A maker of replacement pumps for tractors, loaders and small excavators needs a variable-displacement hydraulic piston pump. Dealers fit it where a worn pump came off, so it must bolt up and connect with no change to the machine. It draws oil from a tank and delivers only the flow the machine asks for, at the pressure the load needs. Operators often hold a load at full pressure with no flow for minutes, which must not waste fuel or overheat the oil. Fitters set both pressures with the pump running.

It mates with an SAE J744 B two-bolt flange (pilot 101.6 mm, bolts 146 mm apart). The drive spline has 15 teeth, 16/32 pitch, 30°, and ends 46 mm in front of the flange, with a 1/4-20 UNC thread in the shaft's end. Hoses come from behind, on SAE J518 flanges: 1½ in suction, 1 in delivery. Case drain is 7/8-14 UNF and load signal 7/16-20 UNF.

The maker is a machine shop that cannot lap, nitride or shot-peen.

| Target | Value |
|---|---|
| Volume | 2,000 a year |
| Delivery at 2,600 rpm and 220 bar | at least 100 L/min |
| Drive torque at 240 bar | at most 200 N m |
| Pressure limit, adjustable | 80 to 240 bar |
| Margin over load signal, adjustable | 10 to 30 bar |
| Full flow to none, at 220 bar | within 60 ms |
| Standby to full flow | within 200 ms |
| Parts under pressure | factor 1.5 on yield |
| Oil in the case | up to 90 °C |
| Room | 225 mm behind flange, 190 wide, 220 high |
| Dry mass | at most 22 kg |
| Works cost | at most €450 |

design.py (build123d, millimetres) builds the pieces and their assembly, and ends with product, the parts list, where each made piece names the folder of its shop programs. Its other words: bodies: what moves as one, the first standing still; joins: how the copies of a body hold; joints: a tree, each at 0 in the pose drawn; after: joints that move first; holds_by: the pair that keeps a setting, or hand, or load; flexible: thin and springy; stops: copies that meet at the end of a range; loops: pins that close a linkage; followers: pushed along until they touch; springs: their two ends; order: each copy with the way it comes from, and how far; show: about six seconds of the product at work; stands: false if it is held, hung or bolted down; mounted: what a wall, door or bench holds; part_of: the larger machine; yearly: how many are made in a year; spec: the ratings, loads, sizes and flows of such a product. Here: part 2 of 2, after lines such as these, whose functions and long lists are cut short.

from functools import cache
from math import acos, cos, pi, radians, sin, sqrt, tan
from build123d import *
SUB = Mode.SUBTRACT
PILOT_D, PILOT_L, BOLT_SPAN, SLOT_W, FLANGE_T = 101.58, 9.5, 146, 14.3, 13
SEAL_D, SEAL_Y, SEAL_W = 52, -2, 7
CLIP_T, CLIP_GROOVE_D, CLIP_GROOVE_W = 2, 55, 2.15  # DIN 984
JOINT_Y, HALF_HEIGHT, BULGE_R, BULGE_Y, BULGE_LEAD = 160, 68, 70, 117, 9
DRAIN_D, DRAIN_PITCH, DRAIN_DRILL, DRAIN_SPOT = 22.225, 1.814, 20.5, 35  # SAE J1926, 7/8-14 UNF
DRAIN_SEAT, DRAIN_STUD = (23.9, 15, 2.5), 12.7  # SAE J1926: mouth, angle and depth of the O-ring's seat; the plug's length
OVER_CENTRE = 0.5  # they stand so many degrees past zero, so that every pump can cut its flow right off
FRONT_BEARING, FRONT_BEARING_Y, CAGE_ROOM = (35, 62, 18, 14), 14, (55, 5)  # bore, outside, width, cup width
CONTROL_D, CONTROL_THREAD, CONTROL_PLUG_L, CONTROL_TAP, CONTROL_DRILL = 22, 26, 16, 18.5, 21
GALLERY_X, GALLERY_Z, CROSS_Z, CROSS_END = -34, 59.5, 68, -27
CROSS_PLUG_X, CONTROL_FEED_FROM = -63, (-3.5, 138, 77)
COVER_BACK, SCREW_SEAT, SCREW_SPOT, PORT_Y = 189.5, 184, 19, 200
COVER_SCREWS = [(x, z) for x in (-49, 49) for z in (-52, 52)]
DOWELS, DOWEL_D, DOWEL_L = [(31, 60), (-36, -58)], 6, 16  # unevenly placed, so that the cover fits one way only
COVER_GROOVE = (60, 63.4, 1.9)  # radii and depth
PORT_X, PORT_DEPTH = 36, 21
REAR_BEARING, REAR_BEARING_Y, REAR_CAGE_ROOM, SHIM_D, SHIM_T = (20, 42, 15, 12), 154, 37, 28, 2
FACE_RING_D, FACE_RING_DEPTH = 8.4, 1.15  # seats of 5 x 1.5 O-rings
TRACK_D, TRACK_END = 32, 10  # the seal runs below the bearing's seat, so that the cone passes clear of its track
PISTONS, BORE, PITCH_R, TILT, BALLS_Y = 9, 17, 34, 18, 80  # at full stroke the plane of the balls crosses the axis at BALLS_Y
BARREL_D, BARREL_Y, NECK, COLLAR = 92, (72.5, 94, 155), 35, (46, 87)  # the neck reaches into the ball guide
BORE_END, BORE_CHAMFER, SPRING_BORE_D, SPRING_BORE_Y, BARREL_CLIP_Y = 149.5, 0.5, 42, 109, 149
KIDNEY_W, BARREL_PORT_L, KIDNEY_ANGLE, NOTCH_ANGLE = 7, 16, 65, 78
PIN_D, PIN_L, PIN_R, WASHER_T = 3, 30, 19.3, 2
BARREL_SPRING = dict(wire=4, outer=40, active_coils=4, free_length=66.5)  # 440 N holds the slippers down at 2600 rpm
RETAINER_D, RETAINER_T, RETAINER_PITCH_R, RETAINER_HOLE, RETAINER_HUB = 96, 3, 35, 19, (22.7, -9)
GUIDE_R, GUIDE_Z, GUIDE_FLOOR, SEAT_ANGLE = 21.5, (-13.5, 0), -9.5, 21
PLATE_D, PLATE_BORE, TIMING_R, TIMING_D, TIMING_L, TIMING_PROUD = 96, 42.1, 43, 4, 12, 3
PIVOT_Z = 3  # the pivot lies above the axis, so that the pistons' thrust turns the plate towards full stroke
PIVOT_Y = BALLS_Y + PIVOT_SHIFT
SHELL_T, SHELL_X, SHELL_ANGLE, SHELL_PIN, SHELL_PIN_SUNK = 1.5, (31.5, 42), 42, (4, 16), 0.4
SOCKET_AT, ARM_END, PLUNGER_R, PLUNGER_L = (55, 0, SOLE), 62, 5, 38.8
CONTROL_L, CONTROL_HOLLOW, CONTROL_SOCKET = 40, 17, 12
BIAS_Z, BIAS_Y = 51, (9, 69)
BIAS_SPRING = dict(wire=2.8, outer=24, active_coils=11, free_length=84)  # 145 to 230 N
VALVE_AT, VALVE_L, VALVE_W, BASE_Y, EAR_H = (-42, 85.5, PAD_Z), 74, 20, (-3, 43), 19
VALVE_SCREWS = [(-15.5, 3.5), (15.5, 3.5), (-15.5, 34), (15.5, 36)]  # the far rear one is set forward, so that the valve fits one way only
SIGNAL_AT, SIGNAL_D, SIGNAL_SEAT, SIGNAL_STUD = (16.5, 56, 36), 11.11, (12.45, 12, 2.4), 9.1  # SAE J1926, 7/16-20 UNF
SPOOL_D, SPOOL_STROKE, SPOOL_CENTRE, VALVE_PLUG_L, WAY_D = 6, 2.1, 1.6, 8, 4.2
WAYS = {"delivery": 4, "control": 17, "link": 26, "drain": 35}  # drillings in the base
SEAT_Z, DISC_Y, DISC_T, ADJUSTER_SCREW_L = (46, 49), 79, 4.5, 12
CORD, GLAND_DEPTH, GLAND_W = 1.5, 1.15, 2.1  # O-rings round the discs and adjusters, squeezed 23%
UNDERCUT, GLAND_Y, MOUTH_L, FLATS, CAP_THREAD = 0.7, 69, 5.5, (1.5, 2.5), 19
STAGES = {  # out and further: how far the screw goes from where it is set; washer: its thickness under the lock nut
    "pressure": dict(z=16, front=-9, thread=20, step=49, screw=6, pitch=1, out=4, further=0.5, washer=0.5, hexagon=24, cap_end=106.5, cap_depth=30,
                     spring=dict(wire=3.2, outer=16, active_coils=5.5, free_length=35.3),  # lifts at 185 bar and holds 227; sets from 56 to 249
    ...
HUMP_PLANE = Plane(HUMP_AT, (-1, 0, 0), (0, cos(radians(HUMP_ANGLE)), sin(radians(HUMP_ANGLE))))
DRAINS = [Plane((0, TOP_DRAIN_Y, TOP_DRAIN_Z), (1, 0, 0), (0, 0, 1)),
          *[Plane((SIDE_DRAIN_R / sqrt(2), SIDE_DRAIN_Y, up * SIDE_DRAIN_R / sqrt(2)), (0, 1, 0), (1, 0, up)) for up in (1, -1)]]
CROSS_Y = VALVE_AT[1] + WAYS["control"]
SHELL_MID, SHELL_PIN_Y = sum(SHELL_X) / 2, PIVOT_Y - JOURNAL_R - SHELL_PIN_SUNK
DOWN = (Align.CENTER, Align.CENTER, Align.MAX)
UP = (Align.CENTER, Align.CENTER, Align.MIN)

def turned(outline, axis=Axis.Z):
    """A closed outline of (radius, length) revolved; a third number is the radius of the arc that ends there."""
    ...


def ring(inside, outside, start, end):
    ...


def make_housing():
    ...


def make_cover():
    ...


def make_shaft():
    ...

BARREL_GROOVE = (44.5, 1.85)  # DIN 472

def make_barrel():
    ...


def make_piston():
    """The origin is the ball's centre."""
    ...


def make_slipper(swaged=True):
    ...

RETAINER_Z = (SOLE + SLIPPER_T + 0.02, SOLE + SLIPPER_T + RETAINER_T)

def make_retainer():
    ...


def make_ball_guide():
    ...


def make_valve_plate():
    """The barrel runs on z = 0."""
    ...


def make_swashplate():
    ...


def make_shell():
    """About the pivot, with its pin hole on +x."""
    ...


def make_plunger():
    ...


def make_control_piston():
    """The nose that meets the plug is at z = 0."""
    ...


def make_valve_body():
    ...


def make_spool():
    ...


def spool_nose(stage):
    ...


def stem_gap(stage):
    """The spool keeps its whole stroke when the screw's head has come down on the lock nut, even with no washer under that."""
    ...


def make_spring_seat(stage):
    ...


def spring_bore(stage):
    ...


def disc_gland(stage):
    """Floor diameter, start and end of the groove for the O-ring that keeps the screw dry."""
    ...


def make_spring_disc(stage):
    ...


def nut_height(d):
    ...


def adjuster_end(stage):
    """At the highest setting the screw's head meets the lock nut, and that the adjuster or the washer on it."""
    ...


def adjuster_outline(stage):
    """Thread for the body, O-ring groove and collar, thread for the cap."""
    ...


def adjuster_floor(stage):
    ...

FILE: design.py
def make_spring_housing(stage):
    s, floor, end, bore = STAGES[stage], adjuster_floor(stage), adjuster_end(stage), spring_bore(stage) / 2
    with BuildPart() as part:
        add(turned([(bore, s["step"] + 0.3), (bore + 0.3, s["step"]), *sum(adjuster_outline(stage), []),
                    (s["screw"] / 2, end), (s["screw"] / 2, floor), (bore, floor)]))
        with Locations(*[(0, side * (s["thread"] / 2 - FLATS[0] + 2), end) for side in (-1, 1)]):  # spanner flats
            Box(20, 4, FLATS[1], align=DOWN, mode=SUB)
    return part.part


def cap_outline(stage):
    s = STAGES[stage]
    flat, corner, end = s["hexagon"] / 2, s["hexagon"] / sqrt(3) + 0.1, s["cap_end"]
    tail = [(corner, end - 1.5), (flat - 1, end)] if stage == "pressure" else [(corner, end - 14), (3.5, end - 3), (2.5, end - 3), (2.5, end - 0.5), (2, end)]
    return [(flat, VALVE_L), (corner, VALVE_L + 0.8), *tail]


def make_cap(stage):
    s, outline = STAGES[stage], cap_outline(stage)
    with BuildPart() as part:
        with BuildSketch(Plane.XY.offset(VALVE_L)):
            RegularPolygon(s["hexagon"] / 2, 6, major_radius=False)
        extrude(amount=s["cap_end"] - VALVE_L)
        add(turned([(0, VALVE_L), *outline, (0, s["cap_end"])]), mode=Mode.INTERSECT)
        with Locations((0, 0, VALVE_L)):
            Cylinder(s["thread"] / 2, CAP_THREAD, align=UP, mode=SUB)
            Cylinder(s["thread"] / 2 - 0.5, s["cap_depth"], align=UP, mode=SUB)
    return part.part


# Bought parts
def cap_screw(d, length):
    with BuildPart() as part:
        Cylinder(0.75 * d + (d < 8) * 0.5, d, align=UP)
        chamfer(part.edges().group_by(Axis.Z)[-1], d / 12)
        Cylinder(d / 2, length, align=DOWN)
        with BuildSketch(Plane.XY.offset(d)):
            RegularPolygon(d * 5 / 12, 6, major_radius=False)
        extrude(amount=-0.55 * d, mode=SUB)
    return part.part


def button_screw(d, length):
    r, height = d / 2 + 2.25, 0.55 * d
    with BuildPart() as part:
        add(turned([(0, -length), (d / 2, -length), (d / 2, 0), (r, 0), (r, 0.4), (0.42 * d, height, d), (0, height)]))
        with BuildSketch(Plane.XY.offset(height)):
            RegularPolygon((d - 2) / 2, 6, major_radius=False)
        extrude(amount=-0.35 * d, mode=SUB)
    return part.part


def plug(d, length, head, height, key):
    """The seal that it is sold with is not drawn"""
    with BuildPart() as part:
        Cylinder(head / 2, height, align=UP)
        chamfer(part.edges().group_by(Axis.Z)[-1], height / 6)
        Cylinder(d / 2, length, align=DOWN)
        with BuildSketch(Plane.XY.offset(height)):
            RegularPolygon(key / 2, 6, major_radius=False)
        extrude(amount=-0.8 * key, mode=SUB)
    return part.part


def set_screw(d, length, bore=0):
    with BuildPart() as part:
        Cylinder(d / 2, length, align=DOWN)
        with BuildSketch():
            RegularPolygon(d / 4, 6, major_radius=False)
        extrude(amount=-0.39 * length, mode=SUB)
        if bore:
            Hole(bore / 2)
    return part.part


def thin_nut(d):
    with BuildPart() as part:
        with BuildSketch():
            RegularPolygon(d - 1, 6, major_radius=False)
            Circle(d / 2, mode=SUB)
        extrude(amount=nut_height(d))
    return part.part


def dowel(d, length):
    return turned([(0, 0), (d / 2 - 0.3, 0), (d / 2, 0.3), (d / 2, length - 0.3), (d / 2 - 0.3, length), (0, length)])


def o_ring(bore, cord):
    return Torus((bore + cord) / 2, cord / 2)


def taper_bearing(bore, outside, width, cup_width):
    """Cone with its rollers, and cup; the cup's back is at z = 0."""
    small, large = 0.385 * outside, outside / 2 - 2
    cone = turned([(bore / 2, 0.5), (small - 3, 0.5), (small - 3, 1.5), (small + 1.5 * (large - small) / cup_width - 0.02, 1.5), (large - 0.02, cup_width),
                   (large - 2, width - 2), (bore / 2 + 5, width - 2), (bore / 2 + 5, width), (bore / 2 + 0.7, width), (bore / 2, width - 0.7)])
    return cone, turned([(small, 0), (outside / 2, 0), (outside / 2, cup_width), (large, cup_width)])


def lip_seal():
    """As sold: its rubber is over size in the bore and under size on the shaft."""
    r, lip = SEAL_D / 2 + 0.1, TRACK_D / 2
    return turned([(lip, 0), (r, 0), (r, SEAL_W), (r - 2, SEAL_W), (r - 2, 2), (lip + 3, 2), (lip + 3, 6), (lip - 0.4, 5.5), (lip + 1, 2)])


def circlip(bore, groove, thickness, lugs):
    with BuildPart() as part:
        with BuildSketch():
            Circle(groove / 2)
            Circle(bore / 2 - 2, mode=SUB)
            if lugs:
                with PolarLocations(bore / 2 - 3.5, lugs, 90, 240):
                    Rectangle(5, 3.5)
            with PolarLocations(bore / 2 - 3, 2, -28, 112):
                Circle(3.5)
                Circle(1.2, mode=SUB)
            Polygon((0, 0), (groove, -groove * 0.36), (groove, groove * 0.36), align=None, mode=SUB)
        extrude(amount=thickness)
    return part.part


# Where things stand; on ALONG a piece's z runs down the shaft and its x points up
PUMP = Pos(0, 0, HALF_HEIGHT)
ALONG = Rot(-90, 0, 0) * Rot(0, 0, -90)
BACKWARD = Rot(90, 0, 0)
TILTED = Rot(-TILT, 0, 0) * ALONG
SWASH = PUMP * Pos(0, BALLS_Y, 0) * TILTED
VALVE = PUMP * Pos(VALVE_AT)
CONTROL = PUMP * HUMP_PLANE.location
BALLS = [PUMP * Pos(PITCH_R * sin(a), BALLS_Y + PITCH_R * cos(a) * tan(radians(TILT)), PITCH_R * cos(a))
         for a in (2 * pi * i / PISTONS for i in range(PISTONS))]
PLUNGER_FRONT = (SWASH * Pos(SOCKET_AT)).position
PLUNGER_REAR = (CONTROL * Pos(0, 0, -CONTROL_PLUG_L - CONTROL_SOCKET)).position
PLUNGER = Plane(PLUNGER_FRONT, z_dir=PLUNGER_REAR - PLUNGER_FRONT).location
FACE_RINGS = [PUMP * Pos(GALLERY_X, JOINT_Y + FACE_RING_DEPTH / 2, GALLERY_Z) * ALONG,
              *[VALVE * Pos(0, WAYS[name], FACE_RING_DEPTH / 2) for name in ("delivery", "control", "drain")]]
SMALL_PLUGS = [*[VALVE * Pos(0, s["front"], s["z"]) * BACKWARD for s in STAGES.values()], PUMP * Pos(CROSS_PLUG_X, CROSS_Y, CROSS_Z) * Rot(0, -90, 0)]

SPRING_Y = (BALLS_Y + GUIDE_Z[1] + PIN_L + WASHER_T, BARREL_CLIP_Y - WASHER_T)


def on_shaft(y, x=0, z=0):
    return PUMP * Pos(x, y, z) * ALONG


def in_valve(stage, y):
    return VALVE * Pos(0, y, STAGES[stage]["z"]) * ALONG


def spring_start(stage):
    return spool_nose(stage) + SEAT_Z[1]


def ring_bores(stage):
    """Of the O-rings round the adjuster and the disc."""
    return STAGES[stage]["thread"] - CORD, STAGES[stage]["spring"]["outer"] - 2


def coil(spring, length):
    return ring(spring["outer"] - 2 * spring["wire"], spring["outer"], 0, length)


def valve_spring(stage, which="spring"):
    return coil(STAGES[stage][which], DISC_Y - spring_start(stage))


if __name__ == "__main__":
    piston, slipper, shell, spool = make_piston(), make_slipper(), make_shell(), make_spool()
    front_cone, front_cup = taper_bearing(*FRONT_BEARING)
    rear_cone, rear_cup = taper_bearing(*REAR_BEARING)
    rear_bearing = on_shaft(REAR_BEARING_Y + REAR_BEARING[2]) * Rot(180, 0, 0)
    assembly = Compound(children=[
        PUMP * make_housing(),  # Housing-1
        PUMP * make_cover(),  # Port cover-1
        on_shaft(0) * make_shaft(),  # Shaft-1
        on_shaft(FRONT_BEARING_Y) * front_cup,  # Front cup-1
        on_shaft(FRONT_BEARING_Y) * front_cone,  # Front cone-1
        rear_bearing * rear_cup,  # Rear cup-1
        rear_bearing * rear_cone,  # Rear cone-1
        on_shaft(REAR_BEARING_Y - SHIM_T) * ring(REAR_BEARING[0] + 0.2, SHIM_D, 0, SHIM_T),  # Shim-1
        on_shaft(SEAL_Y) * lip_seal(),  # Shaft seal-1
        on_shaft(SEAL_Y - CLIP_T) * Rot(0, 0, 168) * circlip(SEAL_D, CLIP_GROOVE_D, CLIP_T, 4),  # Seal circlip-1
        on_shaft(0) * make_barrel(),  # Barrel-1
        on_shaft(SPRING_Y[0]) * coil(BARREL_SPRING, SPRING_Y[1] - SPRING_Y[0]),  # Barrel spring-1
        *[on_shaft(y) * ring(30.2, SPRING_BORE_D - 0.2, 0, WASHER_T) for y in (SPRING_Y[0] - WASHER_T, SPRING_Y[1])],  # Spring washer
        on_shaft(BARREL_CLIP_Y) * circlip(SPRING_BORE_D, BARREL_GROOVE[0], 1.75, 0),  # Barrel circlip-1
        *[on_shaft(BALLS_Y + GUIDE_Z[1]) * place * dowel(PIN_D, PIN_L) for place in PolarLocations(PIN_R, 3)],  # Hold-down pin
        on_shaft(BALLS_Y) * make_ball_guide(),  # Ball guide-1
        SWASH * make_retainer(),  # Retainer-1
        *[ball * ALONG * piston for ball in BALLS],  # Piston
        *[ball * TILTED * slipper for ball in BALLS],  # Slipper
        on_shaft(BARREL_Y[2]) * make_valve_plate(),  # Valve plate-1

        on_shaft(JOINT_Y - TIMING_PROUD, 0, -TIMING_R) * dowel(TIMING_D, TIMING_L),  # Timing pin-1
        SWASH * make_swashplate(),  # Swashplate-1
        *[PUMP * Plane((x, PIVOT_Y, PIVOT_Z), (0, -1, 0), (-1, 0, 0)).location * shell for x in (-SHELL_MID, SHELL_MID)],  # Cradle shell
        *[on_shaft(SHELL_PIN_Y - SHELL_PIN[1], x, PIVOT_Z) * dowel(*SHELL_PIN) for x in (-SHELL_MID, SHELL_MID)],  # Shell pin
        on_shaft(BIAS_Y[0], 0, BIAS_Z) * coil(BIAS_SPRING, BIAS_Y[1] - BIAS_Y[0]),  # Bias spring-1
        PLUNGER * make_plunger(),  # Plunger-1
        CONTROL * Pos(0, 0, -CONTROL_PLUG_L) * make_control_piston(),  # Control piston-1
        CONTROL * plug(CONTROL_THREAD, CONTROL_PLUG_L, 31, 4, 12),  # Control plug-1
        *[PUMP * plane.location * plug(DRAIN_D, DRAIN_STUD, 29, 5, 9.5) for plane in DRAINS],  # Drain plug
        *[on_shaft(JOINT_Y - DOWEL_L / 2, x, z) * dowel(DOWEL_D, DOWEL_L) for x, z in DOWELS],  # Dowel
        on_shaft(JOINT_Y + COVER_GROOVE[2] / 2) * o_ring(121, 2.5),  # Cover O-ring-1
        *[on_shaft(SCREW_SEAT, x, z) * cap_screw(12, 40) for x, z in COVER_SCREWS],  # Cover screw
        VALVE * make_valve_body(),  # Valve body-1
        *[VALVE * Pos(x, y, EAR_H) * cap_screw(6, 30) for x, y in VALVE_SCREWS],  # Valve screw
        *[place * o_ring(5, 1.5) for place in FACE_RINGS],  # Port O-ring
        *[place * plug(8, VALVE_PLUG_L, 12, 3, 4) for place in SMALL_PLUGS],  # Small plug
        VALVE * Pos(SIGNAL_AT) * Rot(0, 90, 0) * plug(SIGNAL_D, SIGNAL_STUD, 15, 3.5, 4.8),  # Signal plug-1
        VALVE * Pos(0, WAYS["control"], 2) * Rot(180, 0, 0) * set_screw(5, 5, 1.8),  # Orifice-1
        VALVE * Pos(0, WAYS["link"], 2) * Rot(180, 0, 0) * set_screw(5, 5),  # Way plug-1
        *[in_valve(stage, spool_nose(stage)) * spool for stage in STAGES],  # Spool
        in_valve("pressure", spool_nose("pressure")) * make_spring_seat("pressure"),  # Pressure spring seat-1
        in_valve("pressure", spring_start("pressure")) * valve_spring("pressure"),  # Pressure spring-1
        in_valve("pressure", spring_start("pressure")) * valve_spring("pressure", "inner"),  # Inner spring-1
        in_valve("pressure", DISC_Y) * make_spring_disc("pressure"),  # Pressure disc-1
        in_valve("pressure", 0) * make_spring_housing("pressure"),  # Pressure adjuster-1
        in_valve("pressure", DISC_Y + DISC_T + ADJUSTER_SCREW_L) * button_screw(6, ADJUSTER_SCREW_L),  # Pressure screw-1
        in_valve("pressure", adjuster_end("pressure")) * ring(6.2, 12, 0, STAGES["pressure"]["washer"]),  # Stop washer-1
        in_valve("pressure", adjuster_end("pressure") + STAGES["pressure"]["washer"]) * thin_nut(6),  # Pressure lock nut-1
        in_valve("pressure", GLAND_Y + GLAND_W / 2) * o_ring(ring_bores("pressure")[0], CORD),  # Pressure O-ring-1
        in_valve("pressure", DISC_Y + sum(disc_gland("pressure")[1:]) / 2) * o_ring(ring_bores("pressure")[1], CORD),  # Pressure disc O-ring-1
        in_valve("pressure", 0) * Rot(0, 0, 30) * make_cap("pressure"),  # Pressure cap-1
        in_valve("flow", spool_nose("flow")) * make_spring_seat("flow"),  # Flow spring seat-1
        in_valve("flow", spring_start("flow")) * valve_spring("flow"),  # Flow spring-1
        in_valve("flow", DISC_Y) * make_spring_disc("flow"),  # Flow disc-1
        in_valve("flow", 0) * make_spring_housing("flow"),  # Flow adjuster-1
        in_valve("flow", DISC_Y + DISC_T + ADJUSTER_SCREW_L) * button_screw(5, ADJUSTER_SCREW_L),  # Flow screw-1
        in_valve("flow", adjuster_end("flow")) * thin_nut(5),  # Flow lock nut-1
        in_valve("flow", GLAND_Y + GLAND_W / 2) * o_ring(ring_bores("flow")[0], CORD),  # Flow O-ring-1
        in_valve("flow", DISC_Y + sum(disc_gland("flow")[1:]) / 2) * o_ring(ring_bores("flow")[1], CORD),  # Flow disc O-ring-1
        in_valve("flow", 0) * Rot(0, 0, 30) * make_cap("flow"),  # Flow cap-1
    ])


def point(place):
    return [round(v, 3) for v in place.position]


def way(place, axis=(0, 0, 1)):
    return [round(v, 5) for v in (place * Pos(axis)).position - place.position]


def made(name, material, finish, **more):
    return {name: {"folder": name.lower().replace(" ", "_"), "material": material, "finish": finish, **more}}


def thread(male, d, pitch, start, end):
    return {"male": male, "d": d, "pitch": pitch, "from": start, "to": end}


def bought(name, finish="steel", material="steel", screw=None):
    threads = {"threads": [thread(True, *screw[:2], [0, 0, 0], [0, 0, -screw[2]])]} if screw else {}
    return {"bought": name, "finish": finish, "material": material, **threads}


def copies(name, count):
    return [f"{name}-{i + 1}" for i in range(count)]


def put(names, direction, travel=40):
    return {"put": [n if n[-1].isdigit() or n[0] == "@" else n + "-1" for n in ([names] if isinstance(names, str) else names)], "from": direction, "travel": travel}


def through_retainer(ball, hole_place):
    aside = (SWASH * hole_place * Pos(0, 0, sum(RETAINER_Z) / 2)).position - ball.position
    return [[aside.X, -4, aside.Z], [0, -80, 0]]


def stage_pieces(stage):
    s, name = STAGES[stage], stage.title()
    inner = thread(False, s["screw"], s["pitch"], [0, 0, adjuster_end(stage)], [0, 0, adjuster_floor(stage)])
    outer = [thread(True, s["thread"], 1, [0, 0, a], [0, 0, b]) for a, b in ((s["step"] + 3, GLAND_Y), (VALVE_L + 2, adjuster_end(stage) - 4))]
    rubber = "rubber NBR 90 Shore A" if stage == "flow" else "rubber NBR"  # the flow stage's rings hold the load signal across a radial gap
    return {**made(f"{name} spring", SPRING, "steel"), **made(f"{name} spring seat", FREE, "steel"), **made(f"{name} disc", FREE, "steel"),
            **made(f"{name} adjuster", FREE, "steel", threads=[*outer, inner]),
            **{f"{name} {part}": {"bought": f"ORING {bore:g}x{CORD}", "material": rubber} for part, bore in zip(("O-ring", "disc O-ring"), ring_bores(stage))},
            f"{name} screw": {"bought": f"ISO7380 M{s['screw']}x{ADJUSTER_SCREW_L}"}, f"{name} lock nut": {"bought": f"ISO4035 M{s['screw']}"},
            **made(f"{name} cap", FREE, BLACK, threads=[thread(False, s["thread"], 1, [0, 0, VALVE_L], [0, 0, VALVE_L + CAP_THREAD])])}


def under_nut(stage):
    """The piece that the lock nut bears on."""
    return "Stop washer-1" if "washer" in STAGES[stage] else f"{stage.title()} adjuster-1"


def stage_joints(stage):
    """Spool and spring seat; the setting, for which the cap comes off and the nut is slackened."""
    s, name = STAGES[stage], stage.title()
    turns, cap_off, end = 360 / s["pitch"], 360 * s["cap_depth"], adjuster_end(stage)
    joint = lambda part, kind, y, span, on="frame", axis=BACK, **more: {
        "name": f"{stage} {part}", "type": kind, "on": on, "moves": f"{stage} {part}", "at": point(in_valve(stage, y)), "axis": axis, "range": span, **more}
    return [joint("spool", "slide", 30, [0, SPOOL_STROKE], holds_by="load"),
            joint("seat", "slide", spring_start(stage), [0, stem_gap(stage)]),
            joint("disc", "slide", DISC_Y, [-s["further"], s["out"]]),
            joint("cap", "screw", VALVE_L, [0, cap_off], pitch=1, comes_out=True),
            joint("screw", "screw", end, [-s["out"] * turns, s["further"] * turns], axis=FRONT, pitch=s["pitch"],
                  after={f"{stage} cap": cap_off, f"{stage} nut": s["further"] * turns}, holds_by=[f"{name} lock nut-1", under_nut(stage)]),
            joint("nut", "screw", end, [0, s["further"] * turns], on=f"{stage} screw", pitch=s["pitch"], after={f"{stage} cap": cap_off})]


def stage_stops(number, stage):
    s, name, spool = STAGES[stage], stage.title(), f"Spool-{number}"
    highest = s["further"] * 360 / s["pitch"]
    stops = [("spool", 0, spool, f"Small plug-{number}"), ("spool", SPOOL_STROKE, spool, "Valve body-1"),
             ("seat", stem_gap(stage), f"{name} spring seat-1", f"{name} disc-1"), ("disc", s["out"], f"{name} disc-1", f"{name} adjuster-1"),
             ("nut", 0, f"{name} lock nut-1", under_nut(stage)), ("nut", highest, f"{name} lock nut-1", f"{name} screw-1"),
             ("screw", highest, f"{name} lock nut-1", under_nut(stage)), ("cap", 0, f"{name} cap-1", "Valve body-1")]
    return [{"joint": f"{stage} {part}", "at": at, "between": pair} for part, at, *pair in stops]


PAINT, BLACK = "#3b3a42 paint", "black paint"
ALLOY, FREE, SPRING = "alloy steel 42CrMo4", "free-cutting steel 11SMnPb30", "spring steel"
BACK, FRONT, TOP, BELOW = [0, 1, 0], [0, -1, 0], [0, 0, 1], [0, 0, -1]
NINE = range(1, PISTONS + 1)
GUIDE_TRAVEL = BARREL_Y[0] - BALLS_Y - GUIDE_FLOOR
RATED_BAR = 250
STROKE = 2 * PITCH_R * tan(radians(TILT))
DISPLACEMENT = PISTONS * pi * BORE ** 2 / 4 * STROKE / 1000  # cm3 a turn
SUCTION, DELIVERY = [point(on_shaft(PORT_Y - 2, side * PORT_X)) for side in (1, -1)]
FILLING, EMPTYING = [point(on_shaft(BORE_END - 2, side * PITCH_R)) for side in (1, -1)]
CONTROL_OIL = point(on_shaft(CROSS_Y, GALLERY_X, CROSS_Z))

product = {
    "name": "Variable-displacement axial piston pump",
    "yearly": 2000,
    "pieces": {
        # flange face, pilot, joint faces and insides are masked and stay bare
        **made("Housing", "cast iron", PAINT), **made("Port cover", "ductile iron", PAINT),
        **made("Valve body", "cast iron", BLACK,
               threads=[thread(False, s["thread"], 1, [0, VALVE_L - MOUTH_L, s["z"]], [0, s["step"] + 2, s["z"]]) for s in STAGES.values()]),
        **made("Shaft", ALLOY, "steel"), **made("Barrel", "ductile iron", "steel"), **made("Piston", ALLOY, "steel"),
        **made("Slipper", "brass CW617N", "brass", set=True), **made("Retainer", ALLOY, "steel"), **made("Ball guide", ALLOY, "steel"),
        **made("Valve plate", "phosphor bronze", "bronze"), **made("Swashplate", ALLOY, "steel"),
        **made("Cradle shell", "steel DC01", "dark grey paint"), **made("Plunger", ALLOY, "steel"), **made("Control piston", ALLOY, "steel"),
        **made("Spool", ALLOY, "steel"), **made("Barrel spring", SPRING, "steel"), **made("Bias spring", SPRING, "steel"),
        **stage_pieces("pressure"), **stage_pieces("flow"), **made("Inner spring", SPRING, "steel"),
        "Front cup": bought("taper roller bearing 32007 X, cup"), "Front cone": bought("taper roller bearing 32007 X, cone"),
        "Rear cup": bought("taper roller bearing 32004 X, cup"), "Rear cone": bought("taper roller bearing 32004 X, cone"),
        "Shim": bought("support ring DIN 988 20 x 28 x 2, its thickness chosen for the bearings' preload"), "Spring washer": bought("shim ring DIN 988 30 x 42 x 2"),
        "Stop washer": bought("shim ring DIN 988 6 x 12 x 0.5, its thickness chosen for the highest pressure setting"),
        "Shaft seal": bought("shaft seal 32 x 52 x 7 FKM", "#5a3a30 rubber", "rubber FKM"),
        "Seal circlip": {**bought("circlip DIN 984 52 x 2", "blackened steel", SPRING), "flexible": True},
        "Barrel circlip": {**bought("circlip DIN 472 42 x 1.75", "blackened steel", SPRING), "flexible": True},
        "Hold-down pin": {"bought": f"ISO2338 {PIN_D}x{PIN_L}"}, "Timing pin": {"bought": f"ISO2338 {TIMING_D}x{TIMING_L}"},
        "Shell pin": {"bought": "ISO2338 {}x{}".format(*SHELL_PIN)}, "Dowel": {"bought": f"ISO2338 {DOWEL_D}x{DOWEL_L}"},
        "Cover screw": {"bought": "ISO4762 M12x40", "finish": PAINT}, "Valve screw": {"bought": "ISO4762 M6x30", "finish": BLACK},
        # in use the highest drain plug gives way to the tank line, and the signal plug to the load-sensing line
        "Drain plug": bought("socket plug 7/8-14 UNF with NBR O-ring", PAINT, screw=(DRAIN_D, DRAIN_PITCH, DRAIN_STUD)),
        "Control plug": bought("socket plug DIN 908 M26x1.5 with NBR seal", PAINT, screw=(CONTROL_THREAD, 1.5, CONTROL_PLUG_L)),
        "Small plug": bought("socket plug DIN 908 M8x1 with NBR seal", BLACK, screw=(8, 1, VALVE_PLUG_L)),
        "Signal plug": bought("socket plug 7/16-20 UNF with NBR O-ring", BLACK, screw=(SIGNAL_D, 1.27, SIGNAL_STUD)),
        "Orifice": bought("orifice screw M5x5, bore 1.8, precoated with thread adhesive", "brass", "brass", (5, 0.8, 5)),
        "Way plug": bought("sealing screw M5x5, precoated with thread adhesive", screw=(5, 0.8, 5)),
        "Cover O-ring": {"bought": "ORING 121x2.5", "material": "rubber NBR"}, "Port O-ring": {"bought": "ORING 5x1.5", "material": "rubber NBR"},
    },
    "bodies": {
        "frame": ["Housing-1"],
        # the barrel floats on its spline, where spring and oil press it on the valve plate
        "rotor": ["Shaft-1", "Front cone-1", "Rear cone-1", "Shim-1", "Barrel-1", "Barrel spring-1", "Barrel circlip-1", "Spring washer-2"],
        "hold-down": ["Ball guide-1", "Spring washer-1", *copies("Hold-down pin", 3)],
        "swashplate": ["Swashplate-1"], "retainer": ["Retainer-1"], "plunger": ["Plunger-1"], "control piston": ["Control piston-1"],
        **{f"piston {i}": [f"Piston-{i}"] for i in NINE}, **{f"slipper {i}": [f"Slipper-{i}"] for i in NINE},
        "pressure spool": ["Spool-1"], "flow spool": ["Spool-2"],
        **{f"{stage} {part.split()[-1]}": [f"{stage.title()} {part}-1"] for stage in STAGES for part in ("spring seat", "screw", "lock nut", "cap")},
        **{f"{stage} disc": [f"{stage.title()} disc-1", f"{stage.title()} disc O-ring-1"] for stage in STAGES},
    },
    # the cups and the front cone are also held against shoulders, and the pins are captive in blind holes
    "joins": [["Front cup-1", "Housing-1", "press"], ["Rear cup-1", "Port cover-1", "press"], ["Shaft seal-1", "Housing-1", "press"],
              ["Front cone-1", "Shaft-1", "press"], ["Timing pin-1", "Port cover-1", "press"],
              ["Seal circlip-1", "Housing-1", "snap"], ["Barrel circlip-1", "Barrel-1", "snap"],
              ["Way plug-1", "Valve body-1", "glue"], ["Orifice-1", "Valve body-1", "glue"],
              *[[pin, "Housing-1", "press"] for pin in copies("Shell pin", 2) + copies("Dowel", 2)]],
    "joints": [
        {"name": "drive", "type": "hinge", "on": "frame", "moves": "rotor", "at": point(on_shaft(BALLS_Y)), "axis": BACK, "after": {"destroke": 0}},
        {"name": "destroke", "type": "hinge", "on": "frame", "moves": "swashplate", "at": point(on_shaft(PIVOT_Y, 0, PIVOT_Z)), "axis": [1, 0, 0],
         "range": [0, TILT + OVER_CENTRE], "holds_by": "load"},
        {"name": "hold-down", "type": "slide", "on": "rotor", "moves": "hold-down", "at": point(on_shaft(BALLS_Y)), "axis": BACK,
         "range": [0, GUIDE_TRAVEL]},
        # the retainer floats on the ball guide and the slippers in its holes, where any of them may drag it round
        {"name": "retainer", "type": "hinge", "on": "swashplate", "moves": "retainer", "at": point(SWASH), "axis": way(SWASH)},
        *[{"name": f"piston {i}", "type": "slide", "on": "rotor", "moves": f"piston {i}", "at": point(ball), "axis": BACK}
          for i, ball in zip(NINE, BALLS)],
        *[{"name": f"slipper {i}", "type": "turn-slide" if i > 1 else "slide", "on": "retainer", "moves": f"slipper {i}", "at": point(SWASH),
           "axis": list((ball.position - SWASH.position).normalized()), "about": way(SWASH)} for i, ball in zip(NINE, BALLS)],
        {"name": "control", "type": "slide", "on": "frame", "moves": "control piston", "at": list(PLUNGER_REAR), "axis": way(CONTROL, (0, 0, -1))},
        # the plunger has a ball at each end and swings in one plane
        {"name": "plunger", "type": "hinge", "on": "control piston", "moves": "plunger", "at": list(PLUNGER_REAR), "axis": [1, 0, 0]},
        *stage_joints("pressure"), *stage_joints("flow"),
    ],
    "loops": [*[{"between": [f"piston {i}", f"slipper {i}"], "type": "ball", "at": point(ball), "axis": BACK} for i, ball in zip(NINE, BALLS)],
              {"between": ["plunger", "swashplate"], "type": "ball", "at": list(PLUNGER_FRONT), "axis": way(PLUNGER)}],
    "followers": [{"joint": "hold-down", "between": ["Ball guide-1", "Retainer-1"], "toward": -1},
                  *[{"joint": f"{stage} seat", "between": [f"{stage.title()} spring seat-1", f"Spool-{i}"], "toward": -1} for i, stage in enumerate(STAGES, 1)],
                  *[{"joint": f"{stage} disc", "between": [f"{stage.title()} disc-1", f"{stage.title()} screw-1"], "toward": 1} for stage in STAGES]],
    "stops": [{"joint": "destroke", "at": 0, "between": ["Control piston-1", "Control plug-1"]},
              {"joint": "destroke", "at": TILT + OVER_CENTRE, "between": ["Swashplate-1", "Housing-1"]},
              {"joint": "hold-down", "at": 0, "between": ["Ball guide-1", "Retainer-1"]},
              {"joint": "hold-down", "at": GUIDE_TRAVEL, "between": ["Ball guide-1", "Barrel-1"]},
              *stage_stops(1, "pressure"), *stage_stops(2, "flow")],

    "springs": [{"copy": "Bias spring-1", "from": ["frame", point(on_shaft(BIAS_Y[0], 0, BIAS_Z))], "to": ["swashplate", point(on_shaft(BIAS_Y[1], 0, BIAS_Z))]},
                {"copy": "Barrel spring-1", "from": ["rotor", point(on_shaft(SPRING_Y[1]))], "to": ["hold-down", point(on_shaft(SPRING_Y[0]))]},
                *[{"copy": f"{name} spring-1", "from": [f"{stage} disc", point(in_valve(stage, DISC_Y))],
                   "to": [f"{stage} seat", point(in_valve(stage, spring_start(stage)))]}
                  for name, stage in (("Pressure", "pressure"), ("Inner", "pressure"), ("Flow", "flow"))]],
    "order": [
        put("Housing", TOP), put("Front cup", BACK, 160), put(copies("Shell pin", 2), BACK, 140), put(copies("Cradle shell", 2), BACK, 130),
        {"put": ["Bias spring-1"], "path": [[0, 27, 0], [0, 0, -9.5], [0, 130, 0]]},
        {"group": "shaft", "steps": [put("Shaft", BACK), put("Front cone", FRONT, 85)]}, put("@shaft", BACK, 220),
        # the swashplate goes over the shaft low, and rises as its arm enters the pocket
        {"put": ["Swashplate-1"], "path": [[0, 2, 0], [0, 4.5, -8.5], [0, 140, 0]]},
        *[{"group": f"piston {i}", "steps": [put(f"Piston-{i}", BACK), put(f"Slipper-{i}", way(SWASH, (0, 0, -1)), 15)]} for i in NINE],
        {"group": "pistons", "steps": [put("Retainer", BACK), *[{"put": [f"@piston {i}"], "path": through_retainer(ball, hole_place)} for i, ball, hole_place
                                                                 in zip(NINE, BALLS, PolarLocations(RETAINER_PITCH_R, PISTONS))]]},
        {"group": "rotating group", "steps": [
            put("Barrel", BACK), put("Spring washer-1", BACK, 60), put("Barrel spring", BACK, 60), put("Spring washer-2", BACK), put("Barrel circlip", BACK),
            put(copies("Hold-down pin", 3), FRONT), put("Ball guide", FRONT), put("@pistons", FRONT, 80)]},
        put("@rotating group", BACK, 120), put("Shim", BACK), put("Rear cone", BACK), put(copies("Dowel", 2), BACK),
        {"group": "cover", "steps": [put("Port cover", BACK), put("Rear cup", FRONT), put("Timing pin", FRONT),
                                     put("Valve plate", FRONT), put("Cover O-ring", FRONT), put("Port O-ring-1", FRONT)]},
        put("@cover", BACK), put(copies("Cover screw", 4), BACK, 60),
        {"put": ["Plunger-1"], "path": [way(SWASH, (0, 0, 3)), [0, 7, 5.8], way(CONTROL, (0, 0, 85))]},
        put("Control piston", way(CONTROL), 70), put("Control plug", way(CONTROL)),
        put("Shaft seal", FRONT, 60), put("Seal circlip", FRONT, 60), put("Small plug-3", [-1, 0, 0]),
        *[put(f"Drain plug-{i}", list(plane.z_dir)) for i, plane in enumerate(DRAINS, 1)],
        *[{"group": f"{name} {part}", "steps": [put(f"{name} {part}", BACK), put(f"{name} {seal}", FRONT)]}
          for name in ("Pressure", "Flow") for part, seal in (("disc", "disc O-ring"), ("adjuster", "O-ring"))],
        *[{"group": f"{name} setting", "steps": [put(f"{name} screw", BACK), put(f"{name} lock nut", FRONT)]} for name in ("Pressure", "Flow")],
        *[{"group": f"{name} sleeve", "steps": [put(f"@{name} adjuster", BACK), put(f"@{name} disc", FRONT),
                                                *([put("Stop washer", BACK)] if name == "Pressure" else []), put(f"@{name} setting", BACK)]}
          for name in ("Pressure", "Flow")],
        {"group": "valve", "steps": [
            put("Valve body", TOP), put(["Orifice", "Way plug"], BELOW), put(copies("Spool", 2), FRONT, 70), put(copies("Small plug", 2), FRONT),
            put("Signal plug", [1, 0, 0]),
            put(["Pressure spring seat", "Flow spring seat"], BACK, 50), put("Inner spring", BACK, 50),
            put(["Pressure spring", "Flow spring"], BACK, 50), put("@Pressure sleeve", BACK, 50), put("@Flow sleeve", BACK, 50),
            put(["Pressure cap", "Flow cap"], BACK, 50),
            put(copies("Port O-ring", 4)[1:], BELOW)]},
        put("@valve", TOP), put(copies("Valve screw", 4), TOP, 60),
    ],
    "show": [{"move": {"drive": 720, "destroke": 0}, "seconds": 3, "steady": True},
             {"move": {"flow spool": SPOOL_STROKE, "destroke": TILT, "drive": 1080}, "seconds": 1.5, "steady": True},
             {"move": {"flow spool": 0, "destroke": 0, "drive": 1440}, "seconds": 1.5, "steady": True}],

    "spec": {
        "size": [171, 246, 197], "grams": 19400, "mates": [["Housing-1", f"holes {BOLT_SPAN}"], ["Shaft-1", "1/4-20"]],
        "work": [{"drive": "drive", "by": "motor", "out": "piston 1", "travel": round(STROKE)}, {"drive": "destroke", "by": "fluid", "out": "control"}],
        "loads": [{"joint": "drive", "newton_metres": round(DISPLACEMENT * RATED_BAR / 20 / pi)},
                  *[{"in": copy, "bar": RATED_BAR} for copy in ("Barrel-1", "Port cover-1", "Valve body-1")]],
        "flows": [{"of": "oil", "bar": 1, "in": SUCTION, "out": FILLING, "bore": KIDNEY_W},
                  {"of": "oil", "bar": RATED_BAR, "in": EMPTYING, "out": DELIVERY, "bore": KIDNEY_W},
                  *[{"of": "oil", "bar": RATED_BAR, "in": DELIVERY, "out": CONTROL_OIL, "open": {f"{stage} spool": SPOOL_STROKE}, "shut": {f"{stage} spool": 0}}
                    for stage in STAGES]],
    },
    "stands": False, "mounted": ["Housing-1"], "part_of": "hydraulic system of a mobile machine",
}
